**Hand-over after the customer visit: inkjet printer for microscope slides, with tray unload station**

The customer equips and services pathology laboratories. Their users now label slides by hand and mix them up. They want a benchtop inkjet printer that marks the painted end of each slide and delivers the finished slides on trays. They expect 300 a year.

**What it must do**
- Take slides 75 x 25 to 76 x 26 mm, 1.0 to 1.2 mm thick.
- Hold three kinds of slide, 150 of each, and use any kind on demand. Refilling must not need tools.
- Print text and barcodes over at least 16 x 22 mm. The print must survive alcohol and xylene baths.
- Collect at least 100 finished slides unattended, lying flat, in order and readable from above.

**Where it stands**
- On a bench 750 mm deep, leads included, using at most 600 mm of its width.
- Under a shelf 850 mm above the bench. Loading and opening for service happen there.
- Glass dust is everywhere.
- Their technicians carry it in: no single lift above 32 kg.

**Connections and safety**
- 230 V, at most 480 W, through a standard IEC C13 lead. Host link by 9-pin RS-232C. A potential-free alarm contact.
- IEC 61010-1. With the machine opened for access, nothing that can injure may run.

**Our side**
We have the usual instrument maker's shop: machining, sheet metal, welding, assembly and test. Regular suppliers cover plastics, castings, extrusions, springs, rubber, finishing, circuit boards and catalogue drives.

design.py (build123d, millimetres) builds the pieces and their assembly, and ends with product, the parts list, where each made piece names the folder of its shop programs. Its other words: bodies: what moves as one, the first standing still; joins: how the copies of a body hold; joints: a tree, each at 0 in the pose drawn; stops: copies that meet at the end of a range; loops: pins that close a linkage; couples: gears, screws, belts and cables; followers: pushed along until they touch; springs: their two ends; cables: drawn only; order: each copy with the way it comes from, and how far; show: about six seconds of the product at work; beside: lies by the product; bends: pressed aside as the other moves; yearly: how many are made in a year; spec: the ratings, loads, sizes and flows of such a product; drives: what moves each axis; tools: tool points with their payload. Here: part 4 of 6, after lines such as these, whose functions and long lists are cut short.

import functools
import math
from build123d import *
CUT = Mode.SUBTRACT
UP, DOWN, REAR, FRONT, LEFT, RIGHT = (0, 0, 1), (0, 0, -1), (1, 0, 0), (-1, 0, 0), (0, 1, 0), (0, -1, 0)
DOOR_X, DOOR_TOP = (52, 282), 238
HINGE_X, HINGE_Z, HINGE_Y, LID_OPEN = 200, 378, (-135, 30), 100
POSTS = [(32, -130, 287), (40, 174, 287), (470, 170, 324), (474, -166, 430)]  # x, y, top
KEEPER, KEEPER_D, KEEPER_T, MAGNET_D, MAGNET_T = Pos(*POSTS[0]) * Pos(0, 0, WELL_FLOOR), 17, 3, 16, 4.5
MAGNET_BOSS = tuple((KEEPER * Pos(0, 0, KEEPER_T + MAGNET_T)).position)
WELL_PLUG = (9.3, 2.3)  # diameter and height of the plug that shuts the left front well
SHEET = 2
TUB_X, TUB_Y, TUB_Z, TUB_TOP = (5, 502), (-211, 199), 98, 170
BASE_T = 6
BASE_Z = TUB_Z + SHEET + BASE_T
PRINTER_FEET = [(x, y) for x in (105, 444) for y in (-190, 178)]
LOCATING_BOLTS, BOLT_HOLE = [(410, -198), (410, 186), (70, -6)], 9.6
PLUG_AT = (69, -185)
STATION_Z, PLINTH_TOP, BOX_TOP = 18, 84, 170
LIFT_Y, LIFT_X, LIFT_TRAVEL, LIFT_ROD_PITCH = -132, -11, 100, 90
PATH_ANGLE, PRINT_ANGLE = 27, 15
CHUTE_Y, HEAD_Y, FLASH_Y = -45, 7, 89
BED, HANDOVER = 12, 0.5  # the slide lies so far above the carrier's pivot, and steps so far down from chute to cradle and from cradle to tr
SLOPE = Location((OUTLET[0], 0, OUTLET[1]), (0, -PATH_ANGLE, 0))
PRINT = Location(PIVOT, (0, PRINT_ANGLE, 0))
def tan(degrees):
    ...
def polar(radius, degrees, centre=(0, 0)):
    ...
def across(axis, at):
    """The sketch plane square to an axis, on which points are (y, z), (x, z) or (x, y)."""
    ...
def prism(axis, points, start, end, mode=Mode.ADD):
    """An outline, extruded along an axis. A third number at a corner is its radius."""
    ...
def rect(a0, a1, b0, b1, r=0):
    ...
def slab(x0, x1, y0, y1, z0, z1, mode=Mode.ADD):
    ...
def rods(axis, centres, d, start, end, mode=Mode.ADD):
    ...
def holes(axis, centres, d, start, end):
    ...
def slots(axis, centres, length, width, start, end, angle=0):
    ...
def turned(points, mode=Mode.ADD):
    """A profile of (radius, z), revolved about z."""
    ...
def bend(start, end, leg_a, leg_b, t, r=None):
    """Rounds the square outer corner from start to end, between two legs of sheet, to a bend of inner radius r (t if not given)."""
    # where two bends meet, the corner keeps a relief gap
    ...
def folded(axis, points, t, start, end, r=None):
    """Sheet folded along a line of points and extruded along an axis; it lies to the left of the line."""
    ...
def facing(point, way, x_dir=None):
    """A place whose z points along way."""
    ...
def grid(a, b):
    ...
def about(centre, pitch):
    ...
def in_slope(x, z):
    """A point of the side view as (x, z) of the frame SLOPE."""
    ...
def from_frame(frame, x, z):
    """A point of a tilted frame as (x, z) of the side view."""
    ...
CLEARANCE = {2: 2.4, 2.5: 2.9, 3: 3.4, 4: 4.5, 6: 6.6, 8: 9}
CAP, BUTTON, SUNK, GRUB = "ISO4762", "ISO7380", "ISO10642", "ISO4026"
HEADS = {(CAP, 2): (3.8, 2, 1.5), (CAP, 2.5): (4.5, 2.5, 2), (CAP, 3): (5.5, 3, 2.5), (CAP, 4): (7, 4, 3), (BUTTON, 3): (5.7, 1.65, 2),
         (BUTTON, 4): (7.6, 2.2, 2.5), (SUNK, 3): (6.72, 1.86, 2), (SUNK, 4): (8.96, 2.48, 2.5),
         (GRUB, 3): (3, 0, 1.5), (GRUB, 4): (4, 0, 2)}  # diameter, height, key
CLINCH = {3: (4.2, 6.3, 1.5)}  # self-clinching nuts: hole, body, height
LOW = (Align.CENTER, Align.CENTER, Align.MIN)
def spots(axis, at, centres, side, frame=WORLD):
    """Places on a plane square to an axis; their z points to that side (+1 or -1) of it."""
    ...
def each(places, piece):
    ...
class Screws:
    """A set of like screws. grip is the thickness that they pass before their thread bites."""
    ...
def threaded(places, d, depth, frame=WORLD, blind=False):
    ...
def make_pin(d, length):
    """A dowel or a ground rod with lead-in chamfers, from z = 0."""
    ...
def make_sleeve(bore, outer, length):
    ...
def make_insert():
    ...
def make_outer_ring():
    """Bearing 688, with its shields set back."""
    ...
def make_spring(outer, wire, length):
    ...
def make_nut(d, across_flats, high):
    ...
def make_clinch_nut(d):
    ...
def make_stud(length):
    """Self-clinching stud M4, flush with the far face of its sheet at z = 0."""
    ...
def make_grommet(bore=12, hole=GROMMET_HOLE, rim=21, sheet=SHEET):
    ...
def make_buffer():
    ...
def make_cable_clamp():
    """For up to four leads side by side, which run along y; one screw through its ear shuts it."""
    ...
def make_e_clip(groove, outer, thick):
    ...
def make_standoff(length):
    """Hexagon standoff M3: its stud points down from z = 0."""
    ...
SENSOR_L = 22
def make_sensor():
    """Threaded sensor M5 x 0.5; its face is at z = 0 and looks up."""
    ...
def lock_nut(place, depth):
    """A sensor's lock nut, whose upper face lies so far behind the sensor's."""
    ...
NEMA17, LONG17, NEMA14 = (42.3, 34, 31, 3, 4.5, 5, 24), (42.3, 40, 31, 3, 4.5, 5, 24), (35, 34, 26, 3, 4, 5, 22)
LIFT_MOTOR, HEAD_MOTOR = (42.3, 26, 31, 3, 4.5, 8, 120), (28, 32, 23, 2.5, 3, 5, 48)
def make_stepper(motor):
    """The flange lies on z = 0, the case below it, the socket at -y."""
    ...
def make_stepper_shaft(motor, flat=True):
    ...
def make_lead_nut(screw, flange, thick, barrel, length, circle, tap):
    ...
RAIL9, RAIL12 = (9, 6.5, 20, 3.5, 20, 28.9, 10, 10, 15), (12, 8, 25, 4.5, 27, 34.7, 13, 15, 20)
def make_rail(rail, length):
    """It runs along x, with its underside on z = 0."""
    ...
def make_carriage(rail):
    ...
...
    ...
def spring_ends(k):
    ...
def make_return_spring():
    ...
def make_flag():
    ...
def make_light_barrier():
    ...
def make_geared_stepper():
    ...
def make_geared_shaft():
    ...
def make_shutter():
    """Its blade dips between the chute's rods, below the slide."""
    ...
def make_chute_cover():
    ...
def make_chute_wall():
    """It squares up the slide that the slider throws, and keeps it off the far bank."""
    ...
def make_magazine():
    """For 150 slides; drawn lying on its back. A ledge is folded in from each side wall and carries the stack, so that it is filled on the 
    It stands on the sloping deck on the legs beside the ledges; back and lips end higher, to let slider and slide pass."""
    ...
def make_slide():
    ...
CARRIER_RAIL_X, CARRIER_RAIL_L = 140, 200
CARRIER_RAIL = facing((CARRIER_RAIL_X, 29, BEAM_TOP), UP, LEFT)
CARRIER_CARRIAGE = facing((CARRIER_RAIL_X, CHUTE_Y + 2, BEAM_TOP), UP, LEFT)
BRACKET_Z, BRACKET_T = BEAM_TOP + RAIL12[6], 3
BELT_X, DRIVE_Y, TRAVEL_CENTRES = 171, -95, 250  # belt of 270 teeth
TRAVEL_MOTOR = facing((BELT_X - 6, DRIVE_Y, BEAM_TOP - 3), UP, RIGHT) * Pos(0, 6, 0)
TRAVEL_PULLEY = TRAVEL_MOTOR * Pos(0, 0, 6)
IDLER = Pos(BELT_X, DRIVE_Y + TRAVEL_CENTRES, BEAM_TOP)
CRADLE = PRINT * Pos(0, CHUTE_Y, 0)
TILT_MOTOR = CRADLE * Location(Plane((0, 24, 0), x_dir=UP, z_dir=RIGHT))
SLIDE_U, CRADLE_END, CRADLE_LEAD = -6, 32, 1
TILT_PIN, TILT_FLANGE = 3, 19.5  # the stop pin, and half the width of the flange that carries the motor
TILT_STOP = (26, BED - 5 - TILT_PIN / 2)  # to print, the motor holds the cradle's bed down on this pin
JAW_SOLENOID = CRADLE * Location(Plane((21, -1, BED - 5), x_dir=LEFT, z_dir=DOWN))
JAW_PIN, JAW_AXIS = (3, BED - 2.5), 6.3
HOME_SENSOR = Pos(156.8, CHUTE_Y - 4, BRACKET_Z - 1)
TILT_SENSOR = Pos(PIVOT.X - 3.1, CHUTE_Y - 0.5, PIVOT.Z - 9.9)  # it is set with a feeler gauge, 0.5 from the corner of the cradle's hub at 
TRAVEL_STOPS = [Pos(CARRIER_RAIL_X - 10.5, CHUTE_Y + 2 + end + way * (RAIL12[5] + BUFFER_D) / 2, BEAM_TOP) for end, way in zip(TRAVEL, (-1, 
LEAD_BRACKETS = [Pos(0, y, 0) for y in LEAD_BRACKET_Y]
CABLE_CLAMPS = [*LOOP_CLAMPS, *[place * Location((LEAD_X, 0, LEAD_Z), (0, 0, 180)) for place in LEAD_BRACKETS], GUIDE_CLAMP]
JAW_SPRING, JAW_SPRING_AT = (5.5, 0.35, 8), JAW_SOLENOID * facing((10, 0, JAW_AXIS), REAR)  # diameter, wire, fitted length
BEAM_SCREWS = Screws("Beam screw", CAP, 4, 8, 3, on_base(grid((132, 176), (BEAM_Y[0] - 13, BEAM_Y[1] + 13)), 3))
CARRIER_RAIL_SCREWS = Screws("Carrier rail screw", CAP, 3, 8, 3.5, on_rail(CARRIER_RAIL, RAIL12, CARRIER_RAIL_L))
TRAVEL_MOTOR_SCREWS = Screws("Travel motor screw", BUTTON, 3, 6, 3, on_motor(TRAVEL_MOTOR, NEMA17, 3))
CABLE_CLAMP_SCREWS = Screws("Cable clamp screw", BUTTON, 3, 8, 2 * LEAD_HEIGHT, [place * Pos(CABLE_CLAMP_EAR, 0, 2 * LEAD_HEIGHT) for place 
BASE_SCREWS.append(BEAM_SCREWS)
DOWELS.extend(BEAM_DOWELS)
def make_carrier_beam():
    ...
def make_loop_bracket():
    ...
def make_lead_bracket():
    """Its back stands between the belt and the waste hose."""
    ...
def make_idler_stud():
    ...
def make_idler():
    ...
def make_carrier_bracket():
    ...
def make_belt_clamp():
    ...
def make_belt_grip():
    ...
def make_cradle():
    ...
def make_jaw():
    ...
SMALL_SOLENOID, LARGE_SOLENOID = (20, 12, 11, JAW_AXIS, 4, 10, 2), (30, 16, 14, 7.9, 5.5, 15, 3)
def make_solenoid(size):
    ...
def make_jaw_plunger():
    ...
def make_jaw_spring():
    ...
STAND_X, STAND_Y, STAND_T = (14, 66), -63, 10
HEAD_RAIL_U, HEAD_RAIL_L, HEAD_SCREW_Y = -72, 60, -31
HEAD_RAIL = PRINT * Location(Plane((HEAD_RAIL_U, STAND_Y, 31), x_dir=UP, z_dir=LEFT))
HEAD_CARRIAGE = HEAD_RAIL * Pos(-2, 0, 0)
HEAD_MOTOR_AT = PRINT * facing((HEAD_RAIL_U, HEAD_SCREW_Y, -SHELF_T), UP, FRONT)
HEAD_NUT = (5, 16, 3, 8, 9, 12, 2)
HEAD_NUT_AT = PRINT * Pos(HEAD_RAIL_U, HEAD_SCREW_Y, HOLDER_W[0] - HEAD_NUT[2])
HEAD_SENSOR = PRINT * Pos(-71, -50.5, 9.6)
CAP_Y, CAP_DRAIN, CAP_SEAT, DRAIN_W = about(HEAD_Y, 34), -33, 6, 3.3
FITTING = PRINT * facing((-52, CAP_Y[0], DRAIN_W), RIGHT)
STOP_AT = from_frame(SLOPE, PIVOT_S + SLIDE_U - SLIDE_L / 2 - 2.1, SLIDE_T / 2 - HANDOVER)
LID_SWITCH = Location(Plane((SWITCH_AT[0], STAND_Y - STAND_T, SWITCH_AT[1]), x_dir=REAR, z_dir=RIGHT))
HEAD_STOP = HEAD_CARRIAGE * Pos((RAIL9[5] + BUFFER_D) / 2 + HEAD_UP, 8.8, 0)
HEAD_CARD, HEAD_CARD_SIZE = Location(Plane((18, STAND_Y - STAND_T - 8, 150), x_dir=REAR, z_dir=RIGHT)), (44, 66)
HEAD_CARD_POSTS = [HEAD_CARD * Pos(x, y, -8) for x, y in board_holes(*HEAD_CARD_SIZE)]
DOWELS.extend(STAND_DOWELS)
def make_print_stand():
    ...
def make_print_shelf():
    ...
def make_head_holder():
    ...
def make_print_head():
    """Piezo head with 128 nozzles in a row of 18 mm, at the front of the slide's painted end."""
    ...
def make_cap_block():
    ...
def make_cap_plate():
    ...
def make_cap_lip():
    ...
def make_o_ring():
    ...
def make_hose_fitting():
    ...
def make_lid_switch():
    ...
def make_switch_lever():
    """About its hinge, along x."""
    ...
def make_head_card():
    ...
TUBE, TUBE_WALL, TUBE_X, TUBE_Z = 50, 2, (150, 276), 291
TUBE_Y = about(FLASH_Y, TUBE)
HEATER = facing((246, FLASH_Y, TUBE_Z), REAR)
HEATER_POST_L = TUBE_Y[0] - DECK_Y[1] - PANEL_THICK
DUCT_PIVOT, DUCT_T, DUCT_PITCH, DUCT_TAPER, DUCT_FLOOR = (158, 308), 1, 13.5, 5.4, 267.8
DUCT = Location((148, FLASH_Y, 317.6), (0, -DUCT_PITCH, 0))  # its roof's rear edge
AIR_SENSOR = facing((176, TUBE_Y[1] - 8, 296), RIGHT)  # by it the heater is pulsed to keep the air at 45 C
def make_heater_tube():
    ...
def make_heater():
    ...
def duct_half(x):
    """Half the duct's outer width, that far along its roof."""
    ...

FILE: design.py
def make_air_duct():
    t, roof = DUCT_T, -70
    pivot, floor_rear, floor_front = [from_frame(DUCT.inverse(), *p) for p in (DUCT_PIVOT, (TUBE_X[0], DUCT_FLOOR), (57, DUCT_FLOOR))]
    side = [(0, 0), (0, -3), (pivot[0] + 6, pivot[1] + 7, 4), (pivot[0] + 6, pivot[1] - 8, 4), floor_rear, floor_front, (roof - 3, -3), (roof, -3), (roof, 0)]
    with BuildPart() as duct:
        half = [(0, duct_half(0)), (roof, duct_half(roof)), (roof + 4.5 * tan(DUCT_TAPER), duct_half(roof) - 4.5)]
        prism("z", half + [(x, -y) for x, y in half[::-1]], -t, 0)
        for way in (-1, 1):
            along = Vector(1, way * tan(DUCT_TAPER), 0).normalized()
            inward = Vector(along.Y * way, -along.X * way, 0)
            with BuildSketch(Plane((0, way * duct_half(0), 0), x_dir=along, z_dir=along.cross(Vector(UP)))):
                Polygon(*[(p[0] / along.X, p[1]) for p in side], align=None)
                with Locations((pivot[0] / along.X, pivot[1])):
                    Circle(1.7, mode=CUT)
            extrude(amount=t, dir=inward)
            bend((0, way * duct_half(0), 0), (roof, way * duct_half(roof), 0), inward, DOWN, t)
        folded("y", [(roof + 1, 0), (roof - 3, 0), (floor_front[0] + 0.3, floor_front[1] + 0.6)], t, -15.5, 15.5, 2)  # the nose
    return duct.part


def make_duct_floor():
    rear, front = (duct_half(from_frame(DUCT.inverse(), x, DUCT_FLOOR)[0]) for x in (TUBE_X[0], 90))
    with BuildPart() as floor:
        prism("z", [(TUBE_X[0], FLASH_Y - rear), (TUBE_X[0], FLASH_Y + rear), (90, FLASH_Y + front), (90, FLASH_Y - front)], DUCT_FLOOR - DUCT_T - 0.02, DUCT_FLOOR - 0.02)
    return floor.part


CLIP2, PIN_D, PIN_GROOVE, PIN_END = (2.3, 6, 0.6), 3, 0.65, 2


def make_clip_pin(grip):
    """A rod with a groove for an E-clip at each end of its grip."""
    r, root = PIN_D / 2, CLIP2[0] / 2
    end = [(r, 0), (root, 0), (root, PIN_GROOVE), (r, PIN_GROOVE), (r, PIN_END - 0.3), (r - 0.3, PIN_END), (0, PIN_END)]
    with BuildPart() as pin:
        turned([(x, -grip - z) for x, z in end[::-1]] + end)
    return pin.part


DUCT_GRIP, DUCT_WASHER = 56.7, (3, 9, 2.5)  # the clips squeeze the two rubber washers by a fifth, and the duct stays where it is put
DUCT_PIN = facing((DUCT_PIVOT[0], FLASH_Y - DUCT_GRIP / 2, DUCT_PIVOT[1]), RIGHT)
DUCT_WASHERS = [place for y, side in zip(TUBE_Y, (-1, 1)) for place in spots("y", y, [DUCT_PIVOT], side)]


def make_duct_pin():
    return make_clip_pin(DUCT_GRIP)


# ---------------------------------------------------------------- flash unit
OUTLET_T, OUTLET_TOP = 6, 176
OUTLET_BACK = FLASH_X + OUTLET_T
CHAMBER_Y = (FLASH_WALLS[0] + FLASH_T, FLASH_WALLS[1] - FLASH_T)
FLASH_DECK_S, FLASH_DECK_N, FLASH_DECK_T = (7, 96), -2, 1.5
TRACK_S, TRACK_W, TRACK_TOP, TRACK_FLOOR, TRACK_LEAD, STOP_PIN_S = (3, 101), 44, 3, -2 * HANDOVER, 0.5, 18
DRUM, DRUM_R, DRUM_T, DRUM_Y, DRUM_PIVOT, DRUM_OPEN = (-38, 222), 43, 0.8, (35, 143), (14, 250), 134
DRUM_MOUTH = -58  # the slide's middle rises as it leaves, and reaches the roll as far forward as x = -49
FLAP_PIVOT, FLAP_N, FLAP_T, FLAP_W, FLAP_SWING = (60, -17), -10.5, 1.5, 44, 5.5
FLAP_LUG = (OUTLET_BACK + LARGE_SOLENOID[3], 161)
FLAP_STROKE = (from_frame(SLOPE, *FLAP_PIVOT)[0] - FLAP_LUG[0]) * tan(FLAP_SWING)
FLAP_SOLENOID = Location(Plane((OUTLET_BACK, FLASH_Y - FLAP_W / 2 + FLAP_T / 2, 129), x_dir=UP, z_dir=REAR))
SOCKETS = [from_frame(SLOPE, s, n) for s, n in ((32, 21), (32, 41), (16, 31))]
SOCKET_L, SOCKET_NECK, GLASS_S, GLASS_W, GLASS_N = 12, 13, (15, 49), 56, 8
CONTACT_D, CONTACT_Z, LAMP_PIN, LAMP_LEAD = 4, (1, SOCKET_L - 1), 2, 3.5
SUPPORTS = [SLOPE * Location((sum(GLASS_S) / 2, FLASH_Y + way * GLASS_W / 2, FLASH_DECK_N), (0, 0, 90 - 90 * way)) for way in (1, -1)]
FLASH_SENSOR_S, FLAP_STOP_AT = 84, (24, FLASH_Y + 17.5)
FLASH_SENSOR = SLOPE * Pos(FLASH_SENSOR_S, FLASH_Y, TRACK_FLOOR - 0.3)
FLAP_STOP = SLOPE * facing((*FLAP_STOP_AT, FLASH_DECK_N - FLASH_DECK_T), DOWN)
WALL_STUD = facing((44, FLASH_WALLS[1], 230), RIGHT, FRONT)
GUARD_X, GUARD_Y, GUARD_Z, GUARD_T = (-41, 0), FLASH_WALLS[1] + 34, (181, 253), 1.5
LAMP_LEAD_Y, LEAD_GROMMET_HOLE = 172.5, 6.4
LEAD_GROMMETS = spots("z", GUARD_Z[0], [(x, LAMP_LEAD_Y) for x, _ in SOCKETS], -1)
HEAT_SENSOR = facing((7, CHAMBER_Y[1] - 8, 232), RIGHT)  # under the reflector; above 70 C the lamp waits
FLASH_DOWELS = grid([17], (FLASH_WALLS[0] + 16, FLASH_WALLS[1] - 16))
FLASH_FAN = facing((16, FLASH_WALLS[1], 140), LEFT)
DRUM_PIN, DRUM_GRIP = facing((DRUM_PIVOT[0], FLASH_WALLS[1], DRUM_PIVOT[1]), LEFT), FLASH_WALLS[1] - FLASH_WALLS[0] + 0.2
FLAP_PIN, FLAP_GRIP = SLOPE * facing((FLAP_PIVOT[0], FLASH_Y + FLAP_W / 2 + 1.8, FLAP_PIVOT[1]), LEFT), FLAP_W + 3.8
FLAP_SPRING, FLAP_SPRING_AT = (7.5, 0.45, 10), FLAP_SOLENOID * facing((15, 0, LARGE_SOLENOID[3]), REAR)

FLASH_FOOT_SCREWS = Screws("Flash foot screw", CAP, 4, 8, FLASH_T, on_base(grid((2, 32), (FLASH_WALLS[0] + 16, FLASH_WALLS[1] - 16)), FLASH_T))
OUTLET_SCREWS = Screws("Outlet plate screw", CAP, 3, 6, 3, spots("x", FLASH_X + 3, grid((43, 122), (123, 152)), -1))
FLASH_DECK_SCREWS = Screws("Flash deck screw", BUTTON, 3, 8, FLASH_T, [p for y, side in zip(FLASH_WALLS, (-1, 1)) for p in spots("y", y, grid((28, 64), [-11]), side, SLOPE)])
TRACK_SCREWS = Screws("Track screw", BUTTON, 3, 10, 5.5, spots("z", TRACK_TOP + 0.5, grid([12], about(FLASH_Y, 37)), 1, SLOPE))
FLAP_BRACKET_SCREWS = Screws("Flap bracket screw", BUTTON, 3, 10, 7, spots("z", TRACK_TOP + 0.5, grid([FLAP_PIVOT[0]], about(FLASH_Y, 35)), 1, SLOPE))
SUPPORT_SCREWS = Screws("Glass support screw", BUTTON, 3, 20, 16, [place * Pos(0, 4.5, 16) for place in SUPPORTS])
FLAP_SOLENOID_SCREWS = Screws("Flap solenoid screw", BUTTON, 3, 5, 3.6, [FLAP_SOLENOID * facing((x, 0, -3.6), DOWN) for x in (-7.5, 7.5)])
FLASH_FAN_SCREWS = Screws("Flash fan screw", CAP, 3, 14, FAN_T, [FLASH_FAN * Pos(x, y, FAN_T) for x, y in grid(about(0, FAN_PITCH), about(0, FAN_PITCH))])
GUARD_SCREWS = Screws("Guard screw", BUTTON, 3, 8, FLASH_T, spots("y", CHAMBER_Y[1], grid([GUARD_X[0] - 8], (192, 242)), -1))
DRUM_SCREW = Screws("Reflector screw", CAP, 3, 6, DRUM_T, spots("x", FLASH_X - DRUM_T, [(52, 171.5)], -1))
BASE_SCREWS.append(FLASH_FOOT_SCREWS)
DOWELS.extend(FLASH_DOWELS)


def make_outlet_plate():
    with BuildPart() as plate:
        prism("x", rect(FLASH_WALLS[0], FLASH_WALLS[1], TUB_Z + 3, OUTLET_TOP), FLASH_X, OUTLET_BACK)
        prism("x", rect(*about(FLASH_Y, FLAP_W + 4), 157, 190, 3.5), FLASH_X, OUTLET_BACK, CUT)
        holes("x", [(FLASH_Y, 145)], 12, FLASH_X, OUTLET_BACK)
        OUTLET_SCREWS.clear(counterbore=4)
        FLAP_SOLENOID_SCREWS.clear(counterbore=3)
        DRUM_SCREW.tap(through=OUTLET_T)
    return plate.part


def flash_wall(y, inward, top, flange):
    """A wall of the flash chamber from its outer face y, with its foot and its front flange turned inward."""
    t, x0, x1 = FLASH_T, OUTLET_BACK, 44
    low, high, relief = BASE_Z + 2 * t + 2, 163, x0 + 2 * t + 2
    prism("y", [(relief, BASE_Z), (x1, BASE_Z), *top, (relief, high + 3), (relief, high), (x0, high), (x0, low), (relief, low)], y, y + inward * t)
    slab(relief, x1, y, y + inward * 24, BASE_Z, BASE_Z + t)
    bend((relief, y, BASE_Z), (x1, y, BASE_Z), (0, inward, 0), UP, t)
    slab(x0, x0 + t, y, y + inward * flange, low, high)
    bend((x0, y, low), (x0, y, high), (0, inward, 0), REAR, t)
    FLASH_FOOT_SCREWS.clear()
    dowel_seats(FLASH_DOWELS, 90)
    FLASH_DECK_SCREWS.clear()
    OUTLET_SCREWS.tap(through=t)
    holes("y", [DRUM_PIVOT], 3.1, y, y + inward * t)


def make_right_flash_wall():
    with BuildPart() as wall:
        flash_wall(FLASH_WALLS[0], 1, [(44, 228, 5), (24, 257, 6), (7, 257, 6), (0, 212, 5), (OUTLET_BACK + 0.3, 190, 3), (OUTLET_BACK + 0.3, 166)], 24)
    return wall.part


def make_left_flash_wall():
    with BuildPart() as wall:
        flash_wall(FLASH_WALLS[1], -1, [(44, 205, 4), (52, 215, 4), (52, 236, 5), (24, 256, 6), (-63, 256, 8), (-63, 178, 8), (OUTLET_BACK + 0.3, 178), (OUTLET_BACK + 0.3, 166)], 35)
        holes("y", [(FLASH_FAN.position.X, FLASH_FAN.position.Z)], 36, *FLASH_WALLS)
        holes("y", SOCKETS, 8, *FLASH_WALLS)  # M8
        threaded([HEAT_SENSOR], 5, SENSOR_L)
        holes("y", [tuple(WALL_STUD.position)[::2]], 4, *FLASH_WALLS)
        FLASH_FAN_SCREWS.tap(through=FLASH_T)
        GUARD_SCREWS.clear()
    return wall.part


def make_socket_guard():  # a closed box over the lamp's sockets, which only a key takes off
    (x0, x1), (z0, z1), y0, y1, t = GUARD_X, GUARD_Z, FLASH_WALLS[1], GUARD_Y, GUARD_T
    relief = 2 * t + 0.5
    with BuildPart() as guard:
        folded("z", [(x1, y0 + 2), (x1, y1), (x0, y1), (x0, y0 + t), (x0 - 17, y0 + t)], t, z0 + relief, z1 - relief)
        folded("x", [(y0 + 0.5, z0), (y1, z0), (y1, z1), (y0 + 0.5, z1)], t, x0 + relief, x1 - relief)
        holes("z", [tuple(p.position)[:2] for p in LEAD_GROMMETS], LEAD_GROMMET_HOLE, z0, z0 + t)
        GUARD_SCREWS.clinch(t)
    return guard.part


def make_flash_deck():
    (s0, s1), (y0, y1), top, t = FLASH_DECK_S, CHAMBER_Y, FLASH_DECK_N, FLASH_DECK_T
    with BuildPart() as deck:
        folded("x", [(y1, -17), (y1, top), (y0, top), (y0, -17)], t, 18, 70)
        slab(s0, 20, y0 + 2 * t + 0.5, y1 - 2 * t - 0.5, top - t, top)
        slab(20, s1, y0 + 7.5, y1 - 7.5, top - t, top)
        for way in (-1, 1):  # cooling air comes up through these
            field = [(s + 2.5 * (k % 2), FLASH_Y + way * (29 + 4.5 * k)) for k in range(5) for s in (58, 63.5, 69, 74.5, 80, 85.5)]
            holes("z", field + grid([12], [FLASH_Y + way * k for k in (39, 44.5, 50)]), 3.2, top - t, top)
        slots("z", [(STOP_PIN_S - 1, FLASH_Y)], 8, 4, top - t, top)
        holes("z", [(FLASH_SENSOR_S, FLASH_Y)], 5, top - t, top)  # M5 x 0.5
        holes("z", [FLAP_STOP_AT], CLEARANCE[3], top - t, top)
        for screws in (FLASH_DECK_SCREWS, TRACK_SCREWS, SUPPORT_SCREWS):
            screws.clinch(t, SLOPE)
        FLAP_BRACKET_SCREWS.clear(SLOPE)
    return deck.part


def make_flash_track():
    """Its mouth is flared and bevelled for the slide that comes from the cradle."""
    (s0, s1), half = TRACK_S, CHUTE_W / 2
    side = [(s0, half), (s1 - 18, half), (s1, half + 3)]
    with BuildPart() as track:
        slab(*TRACK_S, *about(FLASH_Y, TRACK_W), FLASH_DECK_N, TRACK_TOP)
        prism("z", [(s, FLASH_Y + half) for s, half in side] + [(s, FLASH_Y - half) for s, half in side[::-1]], TRACK_FLOOR, TRACK_TOP, CUT)
        prism("y", [(s1, TRACK_FLOOR - TRACK_LEAD), (s1, TRACK_TOP), (s1 - TRACK_TOP + TRACK_FLOOR - TRACK_LEAD, TRACK_TOP)], *about(FLASH_Y, TRACK_W), CUT)
        slots("z", [(STOP_PIN_S - 1, FLASH_Y)], 8, 4, FLASH_DECK_N, 0)
        holes("z", [(FLASH_SENSOR_S, FLASH_Y)], 5.5, FLASH_DECK_N, 0)
        holes("z", [FLAP_STOP_AT], 3, FLASH_DECK_N, TRACK_TOP)  # M3
        TRACK_SCREWS.clear(SLOPE)
        FLAP_BRACKET_SCREWS.clear(SLOPE)
    return track.part


def make_flash_mask():
    with BuildPart() as mask:
        prism("z", rect(TRACK_S[0] + 2, 70, *about(FLASH_Y, TRACK_W), 2), TRACK_TOP, TRACK_TOP + 0.5)
        prism("z", rect(0, STOP_PIN_S + 22, *about(FLASH_Y, CHUTE_W), 1), TRACK_TOP, TRACK_TOP + 0.5, CUT)  # over the print field, and open to the front for the slide as it tips out
        TRACK_SCREWS.clear(SLOPE)
        FLAP_BRACKET_SCREWS.clear(SLOPE)
    return mask.part


def make_glass_support():
    length, level = GLASS_S[1] - GLASS_S[0], GLASS_N - FLASH_DECK_N + 1
    with BuildPart() as support:
        prism("y", [(-9, 0), (9, 0), (length / 2 + 4, 7), (length / 2 + 4, 16, 1), (-length / 2 - 4, 16, 1), (-length / 2 - 4, 7)], -4, 9.5)
        slots("y", [(0, level)], length + 2.4, 2.2, -4, 0.1)
        holes("z", [(0, 4.5)], CLEARANCE[3], 0, 16)
    return support.part


def make_filter_glass():
    with BuildPart() as glass:
        slab(*GLASS_S, *about(FLASH_Y, GLASS_W), GLASS_N, GLASS_N + 2)
    return glass.part


def make_lamp_socket():
    """Its threaded PTFE neck passes the wall and stands 10 mm beyond it; the lead is potted in, so that no metal is bare outside."""
    (z0, z1), lead, seat, mouth = CONTACT_Z, LAMP_LEAD / 2 + 0.05, CONTACT_D / 2, LAMP_PIN / 2 + 0.1
    with BuildPart() as socket:
        turned([(lead, -SOCKET_NECK), (3.3, -SOCKET_NECK), (4, 0.7 - SOCKET_NECK), (4, 0), (6, 0), (6, SOCKET_L), (mouth, SOCKET_L), (mouth, z1), (seat, z1), (seat, z0), (lead, z0)])
    return socket.part


def make_lamp_contact():
    """The socket's spring contact: the lead is soldered to its foot, and it grips a pin of the lamp."""
    with BuildPart() as contact:
        rods("z", [(0, 0)], CONTACT_D, *CONTACT_Z)
        holes("z", [(0, 0)], LAMP_PIN, 4, CONTACT_Z[1])
    return contact.part


def make_flash_lamp():
    """A U of xenon tube on two pins, with the trigger wire on a third."""
    first, second, trigger = (Vector(x, CHAMBER_Y[1] - SOCKET_L, z) for x, z in SOCKETS)
    reach, radius = Vector(0, -52, 0), (second - first).length / 2
    with BuildPart() as lamp:
        with BuildLine() as path:
            Line(first, first + reach)
            ThreePointArc(first + reach, (first + second) / 2 + reach - Vector(0, radius, 0), second + reach)
            Line(second + reach, second)
        with BuildSketch(Plane(first, z_dir=RIGHT)):
            Circle(3)
        sweep(path=path.line)
        rods("y", SOCKETS[:2], 8, first.Y - 22, first.Y - 8)
        rods("y", SOCKETS, LAMP_PIN, first.Y - 2, first.Y + 7.5)
        rods("y", SOCKETS[2:], 4, first.Y - 32, first.Y)
        wire = trigger - Vector(0, 30, 0)
        with Locations(Plane(wire, z_dir=first - trigger)):
            Cylinder(0.6, (first - trigger).length, align=LOW)
    return lamp.part


def make_flap_lever():
    """One rocker carries the flap and the stop pin; the solenoid draws both down."""
    (y0, y1), t, top = about(FLASH_Y, FLAP_W), FLAP_T, FLAP_N
    (x, z), pivot = FLAP_LUG, FLAP_PIVOT
    with BuildPart() as lever:
        folded("x", [(y1, pivot[1] - 4.5), (y1, top), (y0, top), (y0, pivot[1] - 4.5)], t, 2.5, pivot[0] + 5)
        prism("y", [(2.5, pivot[1]), (*in_slope(x - 7, z + 3), 2), (*in_slope(x - 7, z - 3.5), 2), (*in_slope(x + 4, z - 3.5), 2.5), (17, pivot[1])], y0, y0 + t)
        folded("y", [(-2, TRACK_TOP + 0.5), (-2, top - t), (3, top - t)], t, y0 + 2 * t + 0.5, y1 - 2 * t - 0.5)
        slab(-2, t - 2, y0, y1, top + t + 0.5, TRACK_TOP + 0.5)
        holes("y", [pivot], 3.2, y0, y1)
        slots("y", [in_slope(x - 1.6, z)], 6.4, 2.2, y0, y0 + t, -PATH_ANGLE)
        holes("z", [(STOP_PIN_S, FLASH_Y)], 3, top - t, top)
    return lever.part


def make_flap_bracket():
    (y0, y1), top = about(FLASH_Y, FLAP_W + 3.6), FLASH_DECK_N - FLASH_DECK_T
    with BuildPart() as bracket:
        folded("x", [(y1, FLAP_PIVOT[1] - 5), (y1, top), (y0, top), (y0, FLAP_PIVOT[1] - 5)], FLAP_T, *about(FLAP_PIVOT[0], 16))
        holes("y", [FLAP_PIVOT], 3.2, y0, y1)
        FLAP_BRACKET_SCREWS.clinch(FLAP_T, SLOPE)
    return bracket.part


def make_flap_pin():
    return make_clip_pin(FLAP_GRIP)


def make_reflector_pin():
    return make_clip_pin(DRUM_GRIP)


def make_flap_plunger():
    eye, axis = FLAP_LUG[1] - FLAP_SOLENOID.position.Z, LARGE_SOLENOID[3]
    with BuildPart() as plunger:
        rods("x", [(0, axis)], 5.5, FLAP_STROKE - 12, eye + 3)
        rods("x", [(0, axis)], 9, 15 + FLAP_SPRING[2], eye - 6)
        slab(eye - 6, eye + 3, -0.85, 0.85, 0, 14, CUT)
        holes("y", [(eye, axis)], 2, -3, 3)
    return plunger.part


def make_flap_spring():
    return make_spring(*FLAP_SPRING)


PAD_T = 4
DRUM_START = 86  # where the roll begins, from the drum's axis
DRUM_TAIL = polar(46, DRUM_START - 90, polar(DRUM_R, DRUM_START, DRUM))
DRUM_LUG = polar(-9, DRUM_START - 90, DRUM_TAIL)
DRUM_EARTH = Location((DRUM_LUG[0], DRUM_Y[1] - 11, DRUM_LUG[1]), (0, 90 - DRUM_START, 135))
DRUM_EARTH_SCREW = Screws("Reflector earth screw", BUTTON, 4, 8, DRUM_T, [DRUM_EARTH * facing((0, 0, -DRUM_T), DOWN)])


def drum_line(inset):
    """From the tail above the pivot, over the top and round the front to the bottom."""
    start, bottom = polar(DRUM_R - inset, DRUM_START, DRUM), polar(DRUM_R - inset, 270, DRUM)
    tail = polar(inset, DRUM_START + 180, DRUM_TAIL)
    return tail, start, polar(DRUM_R - inset, 180, DRUM), bottom


def make_reflector():
    outer, inner, low = drum_line(0), drum_line(DRUM_T), DRUM[1] - DRUM_R
    mouth, lip = about(FLASH_Y, FLAP_W + 3), 270 - math.degrees(math.asin((DRUM[0] - DRUM_MOUTH) / DRUM_R))
    with BuildPart() as reflector:
        with BuildSketch(across("y", DRUM_Y[0])):
            with BuildLine():
                Polyline(outer[1], outer[0], inner[0], inner[1])
                ThreePointArc(*inner[1:])
                Line(inner[3], outer[3])
                ThreePointArc(*outer[1:])
            make_face()
        extrude(amount=DRUM_Y[1] - DRUM_Y[0], dir=LEFT)
        folded("y", [(DRUM[0], low), (FLASH_X - DRUM_T, low), (FLASH_X - DRUM_T, 167.5)], DRUM_T, *DRUM_Y, 1)
        prism("y", [(0, 160), (DRUM_MOUTH - 10, 160), polar(DRUM_R + 5, lip, DRUM), polar(DRUM_R - 5, lip, DRUM), (0, low + 10)], *mouth, CUT)  # the slide leaves between the two tabs
        DRUM_SCREW.clear()
        DRUM_EARTH_SCREW.clear()
    return reflector.part


def drum_plate(start, thick, inset, whole):
    """An end plate inside the drum; the left one is only an ear, to clear the lamp's sockets."""
    tail, top, front, bottom = drum_line(inset)
    with BuildSketch(across("y", start)) as sketch:
        with BuildLine():
            if whole:
                ThreePointArc(top, front, bottom)
                Polyline(bottom, (-6, 200), (DRUM_PIVOT[0] + 6, DRUM_PIVOT[1] - 6), (DRUM_PIVOT[0] + 6, DRUM_PIVOT[1] + 4), tail, top)
            else:
                Polyline(top, (top[0], top[1] - 7), (DRUM_PIVOT[0] - 5, DRUM_PIVOT[1] - 6), (DRUM_PIVOT[0] + 6, DRUM_PIVOT[1] - 6), (DRUM_PIVOT[0] + 6, DRUM_PIVOT[1] + 4), tail, top)
        make_face()
        with Locations(DRUM_PIVOT):
            Circle(1.65, mode=CUT)
    extrude(sketch.sketch, thick, dir=LEFT)


def make_reflector_end():
    with BuildPart() as plate:
        drum_plate(DRUM_Y[0], 1.5, DRUM_T, True)
    return plate.part


def make_reflector_ear():
    with BuildPart() as plate:
        drum_plate(DRUM_Y[1] - 1.5, 1.5, DRUM_T, False)
    return plate.part


def make_reflector_pad():
    with BuildPart() as pad:
        drum_plate(DRUM_Y[0] - PAD_T, PAD_T, DRUM_T, True)
        holes("y", [DRUM_PIVOT], 30, DRUM_Y[0] - 5, DRUM_Y[0])
    return pad.part


# ---------------------------------------------------------------- assembly
SHAFT = SLOPE * ON_SHAFT
BEARINGS = [SHAFT * Pos(0, 0, s) for s in (WALLS_S[0], WALLS_S[1] + WALL_T - BEARING[2])]
POST_LENGTHS = [top - BASE_Z for _, _, top in POSTS]
POST_FEET = [Pos(x, y, BASE_Z) for x, y, _ in POSTS]
LID_HINGES = [Pos(HINGE_X, y, HINGE_Z) for y in HINGE_Y]
SPRINGS = [Location(Plane(start, z_dir=end - start)) for start, end in map(spring_ends, range(3))]
SLIDE_AT = CRADLE * Pos(SLIDE_U, 0, BED)
BENCH_Y = 250  # magazines and trays lie on the bench at the left
PIN_CLIPS = [pin * Pos(0, 0, z) for pin, grip in ((DUCT_PIN, DUCT_GRIP), (FLAP_PIN, FLAP_GRIP), (DRUM_PIN, DRUM_GRIP)) for z in (0.02, -grip - 0.62)]

SENSOR_NUTS = [lock_nut(*pair) for pair in ((LIFT_SENSORS[0], 2.8), (LIFT_SENSORS[1], 2.8), (PUSHER_SENSOR, 9.5), (HOME_SENSOR, 15), (TILT_SENSOR, TILT_SENSOR.position.Z - BRACKET_Z - BRACKET_T - 2.5), (HEAD_SENSOR, 7.1),
                                            (CHUTE_SENSOR, 7.7), (FLASH_SENSOR, 2.2), (AIR_SENSOR, 8), (HEAT_SENSOR, 11), (LEVEL_SENSOR, SHEET))]
SWITCH_LEVER = LID_SWITCH * Location((*SWITCH_HINGE, 0), (0, 0, SWITCH_SHUT))
# the inlet's earth lies first on the main stud, under a nut of its own
TERMINALS = [EARTH_STUD * Pos(0, 0, UNDERSIDE), EARTH_STUD * Location((0, 0, UNDERSIDE + TERMINAL_T + NUT4[2]), (0, 0, 45)), PANEL_STUD * Pos(0, 0, PANEL_T), WALL_STUD * Pos(0, 0, FLASH_T),
             WALL_STUD * Location((0, 0, FLASH_T + TERMINAL_T), (0, 0, 55)), DRUM_EARTH]
EARTH_NUTS = [place * Pos(0, 0, TERMINAL_T) for place in TERMINALS[:3] + TERMINALS[4:]]

# Sheet that is thinner than a screw's diameter has clinch nuts
CLINCHED = {
    "Right end": COVER_SCREWS.behind(SHEET)[:2] + END_BAR_SCREWS.behind(SHEET),
    "Partition": COVER_SCREWS.behind(SHEET)[2:] + CHANNEL_SCREWS.behind(SHEET)[::2],
    "Left end": CHANNEL_SCREWS.behind(SHEET)[1::2],
    "Tub": DOOR_HINGE_SCREWS.behind(SHEET) + SILL_SCREW.behind(SHEET),
    "Rear panel": INLET_SCREWS.behind(PANEL_T),
    "Cartridge bay": DOCK_SCREWS.behind(GUIDE_T) + LOCK_SCREW.behind(GUIDE_T),
    "Flash deck": [place for screws in (FLASH_DECK_SCREWS, TRACK_SCREWS, SUPPORT_SCREWS) for place in screws.behind(FLASH_DECK_T)],
    "Flap bracket": FLAP_BRACKET_SCREWS.behind(FLAP_T),
    "Socket guard": GUARD_SCREWS.behind(GUARD_T),
    "Tray guide": CABLE_CLAMP_SCREWS.behind(GUIDE_T)[-1:],
}
SMALL_NUTS = [(sheet, place) for sheet, places in CLINCHED.items() for place in places]


if __name__ == "__main__":
    assembly = Compound(children=[
        # unload station
        make_plinth(),  # Plinth-1
        *each(FOOT_BARS, make_foot_bar()),  # Foot bar
        *each(spots("z", 0, STATION_FEET, 1), make_levelling_foot()),  # Levelling foot
        *each(spots("z", STATION_Z - 4, STATION_FEET, 1), make_nut(8, 13, 4)),  # Lock nut
        *each(spots("z", PLINTH_TOP, LOCATING_BOLTS, 1), make_locating_bolt()),  # Locating bolt
        Pos(*PLUG_AT, PLINTH_TOP) * make_station_socket(),  # Station socket-1
        make_box_shell(),  # Box shell-1
        make_notch_liner(),  # Notch liner-1
        make_right_end(),  # Right end-1
        make_partition(),  # Partition-1
        make_left_end(),  # Left end-1
        make_box_cover(),  # Box cover-1
        make_front_rail(),  # Front rail-1
        make_end_bar(),  # End bar-1
        make_rear_rail(),  # Rear rail-1
        make_channel(),  # Channel-1
        make_landing_pad(),  # Landing pad-1
        STATION_BOARD * make_board(*STATION_BOARD_SIZE),  # Station board-1
        *each(STATION_BOARD_POSTS, make_sleeve(3, CLINCH[3][0], 10)),  # Station board post
        *each(GROMMETS, make_grommet()),  # Grommet

        Pos(*RAIL_PIN, RAIL_TOP - 7) * make_pin(4, 12),  # Rail pin-1
        # tray lift
        make_lift_bridge(),  # Lift bridge-1
        LIFT_PLACE * make_stepper(LIFT_MOTOR),  # Lift motor-1
        LIFT_PLACE * make_stepper_shaft(LIFT_MOTOR, False),  # Lift spindle-1
        Pos(LIFT_X, LIFT_Y, LIFT_NUT_Z) * make_lead_nut(*LIFT_NUT),  # Lift nut-1
        *each(spots("z", FLOOR_Z + 3, LIFT_RODS, 1), make_lift_rod()),  # Lift rod
        *each(spots("z", LIFT_ARM_Z - BUSH[2], LIFT_RODS, 1), make_sleeve(*BUSH)),  # Ball bush
        make_lift_carriage(),  # Lift carriage-1
        make_lift_table(),  # Lift table-1
        # pusher
        PUSHER_RAIL * make_rail(RAIL9, PUSHER_RAIL_L),  # Pusher rail-1
        PUSHER_CARRIAGE * make_carriage(RAIL9),  # Pusher carriage-1
        make_pusher(),  # Pusher-1
        make_blade(),  # Blade-1
        *each(spots("z", CHANNEL_Z, PUSHER_POSTS, -1), make_standoff(40)),  # Pusher post
        make_pusher_plate(),  # Pusher plate-1
        PUSHER_MOTOR * make_stepper(LONG17),  # Pusher motor-1
        PUSHER_MOTOR * make_stepper_shaft(LONG17),  # Pusher rotor-1
        CRANK * make_crank(),  # Crank-1
        CRANK * Pos(-CRANK_R, 0, 0) * make_pin(5, 16),  # Crank pin-1
        # tub, supplies and ink
        make_tub(),  # Tub-1
        make_base_plate(),  # Base plate-1
        *each(spots("z", BASE_Z - BASE_T, DOWELS, 1), make_pin(DOWEL, DOWEL_L)),  # Dowel
        *each(spots("z", PLINTH_TOP, PRINTER_FEET, 1), make_printer_foot()),  # Printer foot
        Pos(*PLUG_AT, TUB_Z) * make_station_plug(),  # Station plug-1
        make_rear_panel(),  # Rear panel-1
        on_panel(INLET_AT) * make_inlet(),  # Mains inlet-1
        *each(map(on_panel, FUSES_AT), make_panel_mount(15, 7, 12.5, 32)),  # Fuse holder
        on_panel(JACK_AT) * make_panel_mount(11, 3, 8, 13),  # Alarm jack-1
        on_panel(DIL_AT) * make_dil_switch(),  # DIL switch-1
        on_panel(SERIAL_AT) * make_serial_socket(),  # Serial socket-1
        SUPPLY * make_supply(SUPPLY_SIZE),  # Power supply-1
        FLASH_SUPPLY * make_supply(FLASH_SUPPLY_SIZE),  # Flash supply-1
        EARTH_STUD * make_stud(20),  # Main earth stud-1
        *each([PANEL_STUD, WALL_STUD], make_stud(10)),  # Earth stud
        *each(TERMINALS, make_ring_terminal()),  # Earth terminal
        *each(EARTH_NUTS, make_nut(*NUT4)),  # Earth nut
        *each(SCREWLOCKS, make_screwlock()),  # Screwlock
        *each([place * facing((0, 0, -1 - PANEL_T), DOWN) for place in SCREWLOCKS], make_nut(3, 5.5, 2.4)),  # Serial socket nut
        PUMP * make_pump(),  # Pump-1
        FILTER * make_ink_filter(),  # Ink filter-1
        make_cartridge_bay(),  # Cartridge bay-1
        DOCK * make_ink_dock(),  # Ink dock-1
        CARTRIDGE * make_cartridge(),  # Ink cartridge-1
        make_tray_guide(),  # Tray guide-1
        make_debris_tray(),  # Debris tray-1
        *each([DOOR * facing((sum(DOOR_X) / 2, 0, 56), LEFT), facing((sum(DEBRIS_X) / 2, DEBRIS_Y[1], TRAY_Z + 9), LEFT)], make_knob()),  # Knob
        CONTROL_BOARD * make_board(*CONTROL_SIZE),  # Control board-1
        *each(CONTROL_POSTS, make_standoff(10)),  # Control board post
        # covers
        make_hood(),  # Hood-1
        make_lid(),  # Lid-1
        DOOR * make_door(),  # Door-1
        *each(POST_FEET[:2], make_post(POST_LENGTHS[0])),  # Front post
        POST_FEET[2] * make_post(POST_LENGTHS[2]),  # Left rear post-1
        POST_FEET[3] * make_post(POST_LENGTHS[3]),  # Right rear post-1
        *each([facing(boss, DOWN) for boss in HINGE_BOSSES], make_insert()),  # Hood insert
        *each([facing(boss, DOWN) for boss in (*LID_BOSSES, MAGNET_BOSS)], make_insert()),  # Lid insert
        facing(MAGNET_BOSS, DOWN) * make_pot_magnet(),  # Lid magnet-1
        KEEPER * make_keeper(),  # Keeper-1
        HOOD_SCREWS.places[0] * Pos(0, 0, HEADS[CAP, 4][1]) * make_pin(*WELL_PLUG),  # Well plug-1
        SILL_GUARD * make_sill_guard(),  # Sill guard-1
        *each(LID_HINGES, make_lid_hinge()),  # Lid hinge
        *each(LID_HINGES, make_lid_hinge_arm()),  # Lid hinge arm
        *each(DOOR_HINGES, make_door_hinge()),  # Door hinge
        *each(DOOR_HINGES, make_door_leaf()),  # Door leaf
        keypad_place() * make_keypad(),  # Keypad-1
        keypad_place() * make_display(),  # Display-1
        BUMPER * make_bumper(),  # Bumper-1
        # feeder
        make_right_panel(),  # Right panel-1
        make_left_panel(),  # Left panel-1
        SLOPE * make_feeder_deck(),  # Feeder deck-1
        make_magazine_holder(),  # Magazine holder-1
        facing((POST_AT[0], HOLDER_Y - 8, POST_AT[1]), LEFT) * make_pin(4, 20),  # Holder pin-1
        *each(STATIONS, make_receptacle()),  # Receptacle
        *each(at_stations(spots("y", RECEPTACLE_Y[0], grid(STACK_RODS, [STACK_N - ROD_D / 2]), 1)), make_pin(ROD_D, ROD_L)),  # Stack rod
        *each(at_stations([FEED_RAIL]), make_rail(RAIL9, FEED_RAIL_L)),  # Feeder rail
        *each(at_stations([FEED_CARRIAGE]), make_carriage(RAIL9)),  # Feeder carriage
        *each(STATIONS, make_slider()),  # Slider
        *each(at_stations(spots("y", SLIDER_EDGE, grid(SLIDER_RODS, [STACK_N + 0.8 - ROD_D / 2]), -1)), make_pin(ROD_D, SLIDER_ROD_L)),  # Slider rod
        *each(spots("x", CHUTE_ROD_S[0], grid(CHUTE_RODS, [-ROD_D / 2]), 1, SLOPE), make_pin(ROD_D, CHUTE_ROD_S[1] - CHUTE_ROD_S[0])),  # Chute rod
        *each(spots("y", CHUTE_Y - ROLLER[2] / 2, ROLLERS, 1, SLOPE), make_sleeve(*ROLLER)),  # Roller
        *each(spots("y", DECK_Y[1] - 0.5, ROLLERS, -1, SLOPE), make_pin(3, 40)),  # Roller pin
        SLOPE * make_chute_cover(),  # Chute cover-1
        SLOPE * make_chute_wall(),  # Chute wall-1
        SHUTTER_MOTOR * make_geared_stepper(),  # Shutter motor-1
        SHUTTER_MOTOR * make_geared_shaft(),  # Shutter motor shaft-1
        SHUTTER * make_shutter(),  # Shutter-1
        SLOPE * facing((SHUTTER_STOP[0], DECK_Y[1] + PANEL_THICK, SHUTTER_STOP[1]), RIGHT) * make_pin(SHUTTER_PIN, 32),  # Shutter stop-1
        SLOPE * facing((SHUTTER_STOP[0], CHUTE_Y - SHUTTER_BUFFER[2] / 2, SHUTTER_STOP[1]), LEFT) * make_sleeve(*SHUTTER_BUFFER),  # Shutter buffer-1
        # ejector
        SLOPE * make_motor_wall(),  # Motor wall-1
        SLOPE * make_bearing_wall(),  # Bearing wall-1
        *each(BEARINGS, make_outer_ring()),  # Bearing outer ring
        *each(BEARINGS, make_sleeve(SHAFT_D, 10.6, BEARING[2])),  # Bearing inner ring
        SHAFT * make_ejector_shaft(),  # Ejector shaft-1
        *each([SHAFT * Pos(0, 0, s) for s in SHAFT_CLIPS], make_e_clip(*CLIP6)),  # Shaft clip
        *each(DISCS, make_driver_disc()),  # Driver disc
        *each([place * DISC_PIN * Pos(0, 0, -DISC_PIN_L / 2) for place in DISCS], make_pin(3, DISC_PIN_L)),  # Disc pin
        *each([place * Pos(0, 0, DISC_CLIP + 0.02) for place in DISCS], make_e_clip(*CLIP12)),  # Disc clip
        *each(LEVERS, make_ejector_ring()),  # Ejector ring
        *each([place * LEAF for place in LEVERS], make_leaf()),  # Leaf
        *each([place * Pos(0, LEVER_R, 0) for place in LEVERS], make_pin(4, 12)),  # Lever pin
        *each([place * Pos(0, -TAIL_R, 0) for place in LEVERS], make_tail_pin()),  # Tail pin
        *each(SPRINGS, make_return_spring()),  # Return spring
        SLOPE * facing((WALLS_S[0], *SPRING_ROD), REAR) * make_pin(SPRING_ROD_D, WALLS_S[1] + WALL_T - WALLS_S[0]),  # Spring rod-1
        FEED_MOTOR * make_stepper(LONG17),  # Ejector motor-1
        FEED_MOTOR * make_stepper_shaft(LONG17),  # Ejector rotor-1
        *each([SMALL_PULLEY, TRAVEL_PULLEY], make_pulley(SMALL_TEETH, 5, 16, 16)),  # Motor pulley
        BIG_PULLEY * make_pulley(BIG_TEETH, SHAFT_D, 20, 42),  # Shaft pulley-1
        SMALL_PULLEY * Pos(0, 0, BELT_MIDDLE) * make_belt(SMALL_TEETH, BIG_TEETH, FEED_CENTRES),  # Ejector belt-1
        FLAG * make_flag(),  # Flag-1
        BARRIER * make_light_barrier(),  # Light barrier-1
        # carrier
        make_carrier_beam(),  # Carrier beam-1
        CARRIER_RAIL * make_rail(RAIL12, CARRIER_RAIL_L),  # Carrier rail-1
        CARRIER_CARRIAGE * make_carriage(RAIL12),  # Carrier carriage-1
        TRAVEL_MOTOR * make_stepper(NEMA17),  # Travel motor-1
        TRAVEL_MOTOR * make_stepper_shaft(NEMA17),  # Travel rotor-1
        IDLER * make_idler_stud(),  # Idler stud-1
        IDLER * Pos(0, 0, 3) * make_idler(),  # Idler-1
        IDLER * Pos(0, 0, -3 - NUT4[2]) * make_nut(*NUT4),  # Idler nut-1
        TRAVEL_PULLEY * Location((0, 0, BELT_MIDDLE), (0, 0, 180)) * make_belt(SMALL_TEETH, SMALL_TEETH, TRAVEL_CENTRES),  # Travel belt-1
        make_carrier_bracket(),  # Carrier bracket-1
        CRADLE * facing((TILT_STOP[0], 24, TILT_STOP[1]), RIGHT) * make_pin(TILT_PIN, 12),  # Tilt stop-1
        make_belt_clamp(),  # Belt clamp-1
        make_belt_grip(),  # Belt grip-1
        make_loop_bracket(),  # Loop bracket-1
        *each(LEAD_BRACKETS, make_lead_bracket()),  # Lead bracket
        *each(CABLE_CLAMPS, make_cable_clamp()),  # Cable clamp
        TILT_MOTOR * make_stepper(NEMA14),  # Tilt motor-1
        TILT_MOTOR * Rot(0, 0, 180) * make_stepper_shaft(NEMA14),  # Tilt rotor-1
        CRADLE * make_cradle(),  # Cradle-1
        CRADLE * make_jaw(),  # Jaw-1
        CRADLE * facing((JAW_PIN[0], -3, JAW_PIN[1]), RIGHT) * make_pin(2.5, 16),  # Jaw pin-1
        JAW_SOLENOID * make_solenoid(SMALL_SOLENOID),  # Jaw solenoid-1
        JAW_SOLENOID * make_jaw_plunger(),  # Jaw plunger-1
        JAW_SPRING_AT * make_jaw_spring(),  # Jaw spring-1
        SLIDE_AT * make_slide(),  # Slide-1
        # print unit
        make_print_stand(),  # Print stand-1
        PRINT * make_print_shelf(),  # Print shelf-1
        HEAD_RAIL * make_rail(RAIL9, HEAD_RAIL_L),  # Head rail-1
        HEAD_CARRIAGE * make_carriage(RAIL9),  # Head carriage-1
        HEAD_MOTOR_AT * make_stepper(HEAD_MOTOR),  # Head motor-1
        HEAD_MOTOR_AT * make_stepper_shaft(HEAD_MOTOR, False),  # Head spindle-1
        HEAD_NUT_AT * make_lead_nut(*HEAD_NUT),  # Head nut-1
        PRINT * make_head_holder(),  # Head holder-1
        PRINT * make_print_head(),  # Print head-1
        PRINT * make_cap_block(),  # Cap block-1
        PRINT * make_cap_plate(),  # Cap plate-1
        PRINT * make_cap_lip(),  # Cap lip-1
        PRINT * Pos(CAP_DRAIN, HEAD_Y, CAP_SEAT - 0.6) * make_o_ring(),  # O-ring-1
        FITTING * make_hose_fitting(),  # Hose fitting-1
        facing((STOP_AT[0], STAND_Y - 8, STOP_AT[1]), LEFT) * make_pin(4, 35),  # Slide stop-1
        LID_SWITCH * make_lid_switch(),  # Lid switch-1
        SWITCH_LEVER * make_switch_lever(),  # Switch lever-1
        HEAD_CARD * make_head_card(),  # Head card-1
        *each(HEAD_CARD_POSTS, make_standoff(8)),  # Head card post
        # dryer
        make_heater_tube(),  # Heater tube-1
        *each(spots("y", DECK_Y[1] + PANEL_THICK, HEATER_POSTS, 1), make_post(HEATER_POST_L)),  # Heater post
        *each(spots("y", TUBE_Y[0] + TUBE_WALL, HEATER_POSTS, 1), make_sleeve(4.3, 7, TUBE - 2 * TUBE_WALL)),  # Tube spacer
        HEATER * make_heater(),  # Heater-1
        *each([HEATER, FLASH_FAN], make_fan()),  # Fan
        DUCT * make_air_duct(),  # Air duct-1
        make_duct_floor(),  # Duct floor-1
        DUCT_PIN * make_duct_pin(),  # Duct pin-1
        *each(DUCT_WASHERS, make_sleeve(*DUCT_WASHER)),  # Duct washer
        *each([AIR_SENSOR, HEAT_SENSOR], make_sensor()),  # Air sensor
        # flash unit
        make_right_flash_wall(),  # Right flash wall-1
        make_left_flash_wall(),  # Left flash wall-1
        make_socket_guard(),  # Socket guard-1
        *each(LEAD_GROMMETS, make_grommet(3.5, LEAD_GROMMET_HOLE, 8.5, GUARD_T)),  # Lead grommet
        make_outlet_plate(),  # Outlet plate-1
        SLOPE * make_flash_deck(),  # Flash deck-1
        SLOPE * make_flash_track(),  # Flash track-1
        SLOPE * make_flash_mask(),  # Flash mask-1
        *each(SUPPORTS, make_glass_support()),  # Glass support
        SLOPE * make_filter_glass(),  # Filter glass-1
        *each(spots("y", CHAMBER_Y[1], SOCKETS, -1), make_lamp_socket()),  # Lamp socket
        *each(spots("y", CHAMBER_Y[1], SOCKETS, -1), make_lamp_contact()),  # Lamp contact
        make_flash_lamp(),  # Flash lamp-1
        SLOPE * make_flap_bracket(),  # Flap bracket-1
        SLOPE * make_flap_lever(),  # Flap lever-1
        SLOPE * Pos(STOP_PIN_S, FLASH_Y, FLAP_N - FLAP_T) * make_pin(3, 14),  # Stop pin-1
        FLAP_PIN * make_flap_pin(),  # Flap pin-1
        FLAP_SOLENOID * make_solenoid(LARGE_SOLENOID),  # Flap solenoid-1
        FLAP_SOLENOID * make_flap_plunger(),  # Flap plunger-1
        FLAP_SPRING_AT * make_flap_spring(),  # Flap spring-1
        facing((FLAP_LUG[0], FLAP_SOLENOID.position.Y - 3, FLAP_LUG[1]), LEFT) * make_pin(2, 6),  # Link pin-1
        make_reflector(),  # Reflector-1
        make_reflector_end(),  # Reflector end-1
        make_reflector_ear(),  # Reflector ear-1
        make_reflector_pad(),  # Reflector pad-1
        DRUM_PIN * make_reflector_pin(),  # Reflector pin-1
        *each(PIN_CLIPS, make_e_clip(*CLIP2)),  # Pin clip
        # sensors
        *each([*LIFT_SENSORS, PUSHER_SENSOR, HOME_SENSOR, TILT_SENSOR, HEAD_SENSOR], make_sensor()),  # Home sensor
        *each([CHUTE_SENSOR, FLASH_SENSOR, LEVEL_SENSOR], make_sensor()),  # Reflex sensor

        TRAY_SENSOR * make_tray_sensor(),  # Tray sensor-1
        *each(SENSOR_NUTS, make_nut(5, 8, 2.5)),  # Sensor nut
        # on the bench
        *each([Pos(260, BENCH_Y + 80 * k, 0) for k in range(3)], make_magazine()),  # Magazine
        *each([Location((90, BENCH_Y + 50, TRAY_PITCH * k), (0, 0, 90)) for k in range(10)], make_tray()),  # Slide tray
        # fasteners
        *each([*TRAVEL_STOPS, HEAD_STOP, FLAP_STOP], make_buffer()),  # Buffer
        *each([place for _, place in SMALL_NUTS], make_clinch_nut(3)),  # Small clinch nut
        *BOLT_SCREWS.copies(),  # Locating bolt screw
        *SOCKET_SCREWS.copies(),  # Station socket screw
        *COVER_SCREWS.copies(),  # Box cover screw
        *REAR_RAIL_SCREWS.copies(),  # Rear rail screw
        *FRONT_RAIL_SCREWS.copies(),  # Front rail screw
        *END_BAR_SCREWS.copies(),  # End bar screw
        *CHANNEL_SCREWS.copies(),  # Channel screw
        *LIFT_MOTOR_SCREWS.copies(),  # Lift motor screw
        *LIFT_ROD_SCREWS.copies(),  # Lift rod screw
        *LIFT_NUT_SCREWS.copies(),  # Lift nut screw
        *TABLE_SCREWS.copies(),  # Table screw
        *PUSHER_RAIL_SCREWS.copies(),  # Pusher rail screw
        *PUSHER_SCREWS.copies(),  # Pusher screw
        *BLADE_SCREWS.copies(),  # Blade screw
        *TRAY_SENSOR_SCREWS.copies(),  # Tray sensor screw
        *PUSHER_MOTOR_SCREWS.copies(),  # Pusher motor screw
        *PUSHER_PLATE_SCREWS.copies(),  # Pusher plate screw
        *CRANK_SCREW.copies(),  # Crank set screw
        *STATION_BOARD_SCREWS.copies(),  # Station board screw
        *POST_FOOT_SCREWS.copies(),  # Post foot screw
        *HOOD_SCREWS.copies(),  # Hood screw
        *KEEPER_SCREW.copies(),  # Keeper screw
        *SUPPLY_SCREWS.copies(),  # Supply screw
        *PLUG_SCREWS.copies(),  # Station plug screw
        *PANEL_SCREWS.copies(),  # Rear panel screw
        *INLET_SCREWS.copies(),  # Inlet screw
        *SILL_SCREW.copies(),  # Sill screw
        *PUMP_SCREWS.copies(),  # Pump screw
        *GUIDE_SCREWS.copies(),  # Guide screw
        *DOCK_SCREWS.copies(),  # Ink dock screw
        *LOCK_SCREW.copies(),  # Cartridge lock screw
        *HANDLE_SCREW.copies(),  # Tray handle screw
        *DOOR_HINGE_SCREWS.copies(),  # Door hinge screw
        *DOOR_SCREWS.copies(),  # Door screw
        *KNOB_SCREW.copies(),  # Door knob screw
        *HINGE_SCREWS.copies(),  # Hinge screw
        *LID_SCREWS.copies(),  # Lid screw
        *FEED_RAIL_SCREWS.copies(),  # Feeder rail screw
        *SLIDER_SCREWS.copies(),  # Slider screw
        *RECEPTACLE_SCREWS.copies(),  # Receptacle screw
        *HOLDER_SCREWS.copies(),  # Holder screw
        *RIGHT_PANEL_SCREWS.copies(),  # Right panel screw
        *LEFT_PANEL_SCREWS.copies(),  # Left panel screw
        *FEEDER_FOOT_SCREWS.copies(),  # Feeder foot screw
        *FEED_MOTOR_SCREWS.copies(),  # Ejector motor screw
        *SMALL_PULLEY_SCREW.copies(),  # Motor pulley screw
        *BIG_PULLEY_SCREW.copies(),  # Shaft pulley screw
        *LEAF_SCREWS.copies(),  # Leaf screw
        *FLAG_SCREW.copies(),  # Flag screw
        *BARRIER_SCREWS.copies(),  # Light barrier screw
        *SHUTTER_MOTOR_SCREWS.copies(),  # Shutter motor screw
        *SHUTTER_SCREW.copies(),  # Shutter screw
        *CHUTE_COVER_SCREWS.copies(),  # Chute cover screw
        *CONTROL_SCREWS.copies(),  # Control board screw
        *HEATER_POST_SCREWS.copies(),  # Heater post screw
        *BEAM_SCREWS.copies(),  # Beam screw
        *CARRIER_RAIL_SCREWS.copies(),  # Carrier rail screw
        *TRAVEL_MOTOR_SCREWS.copies(),  # Travel motor screw
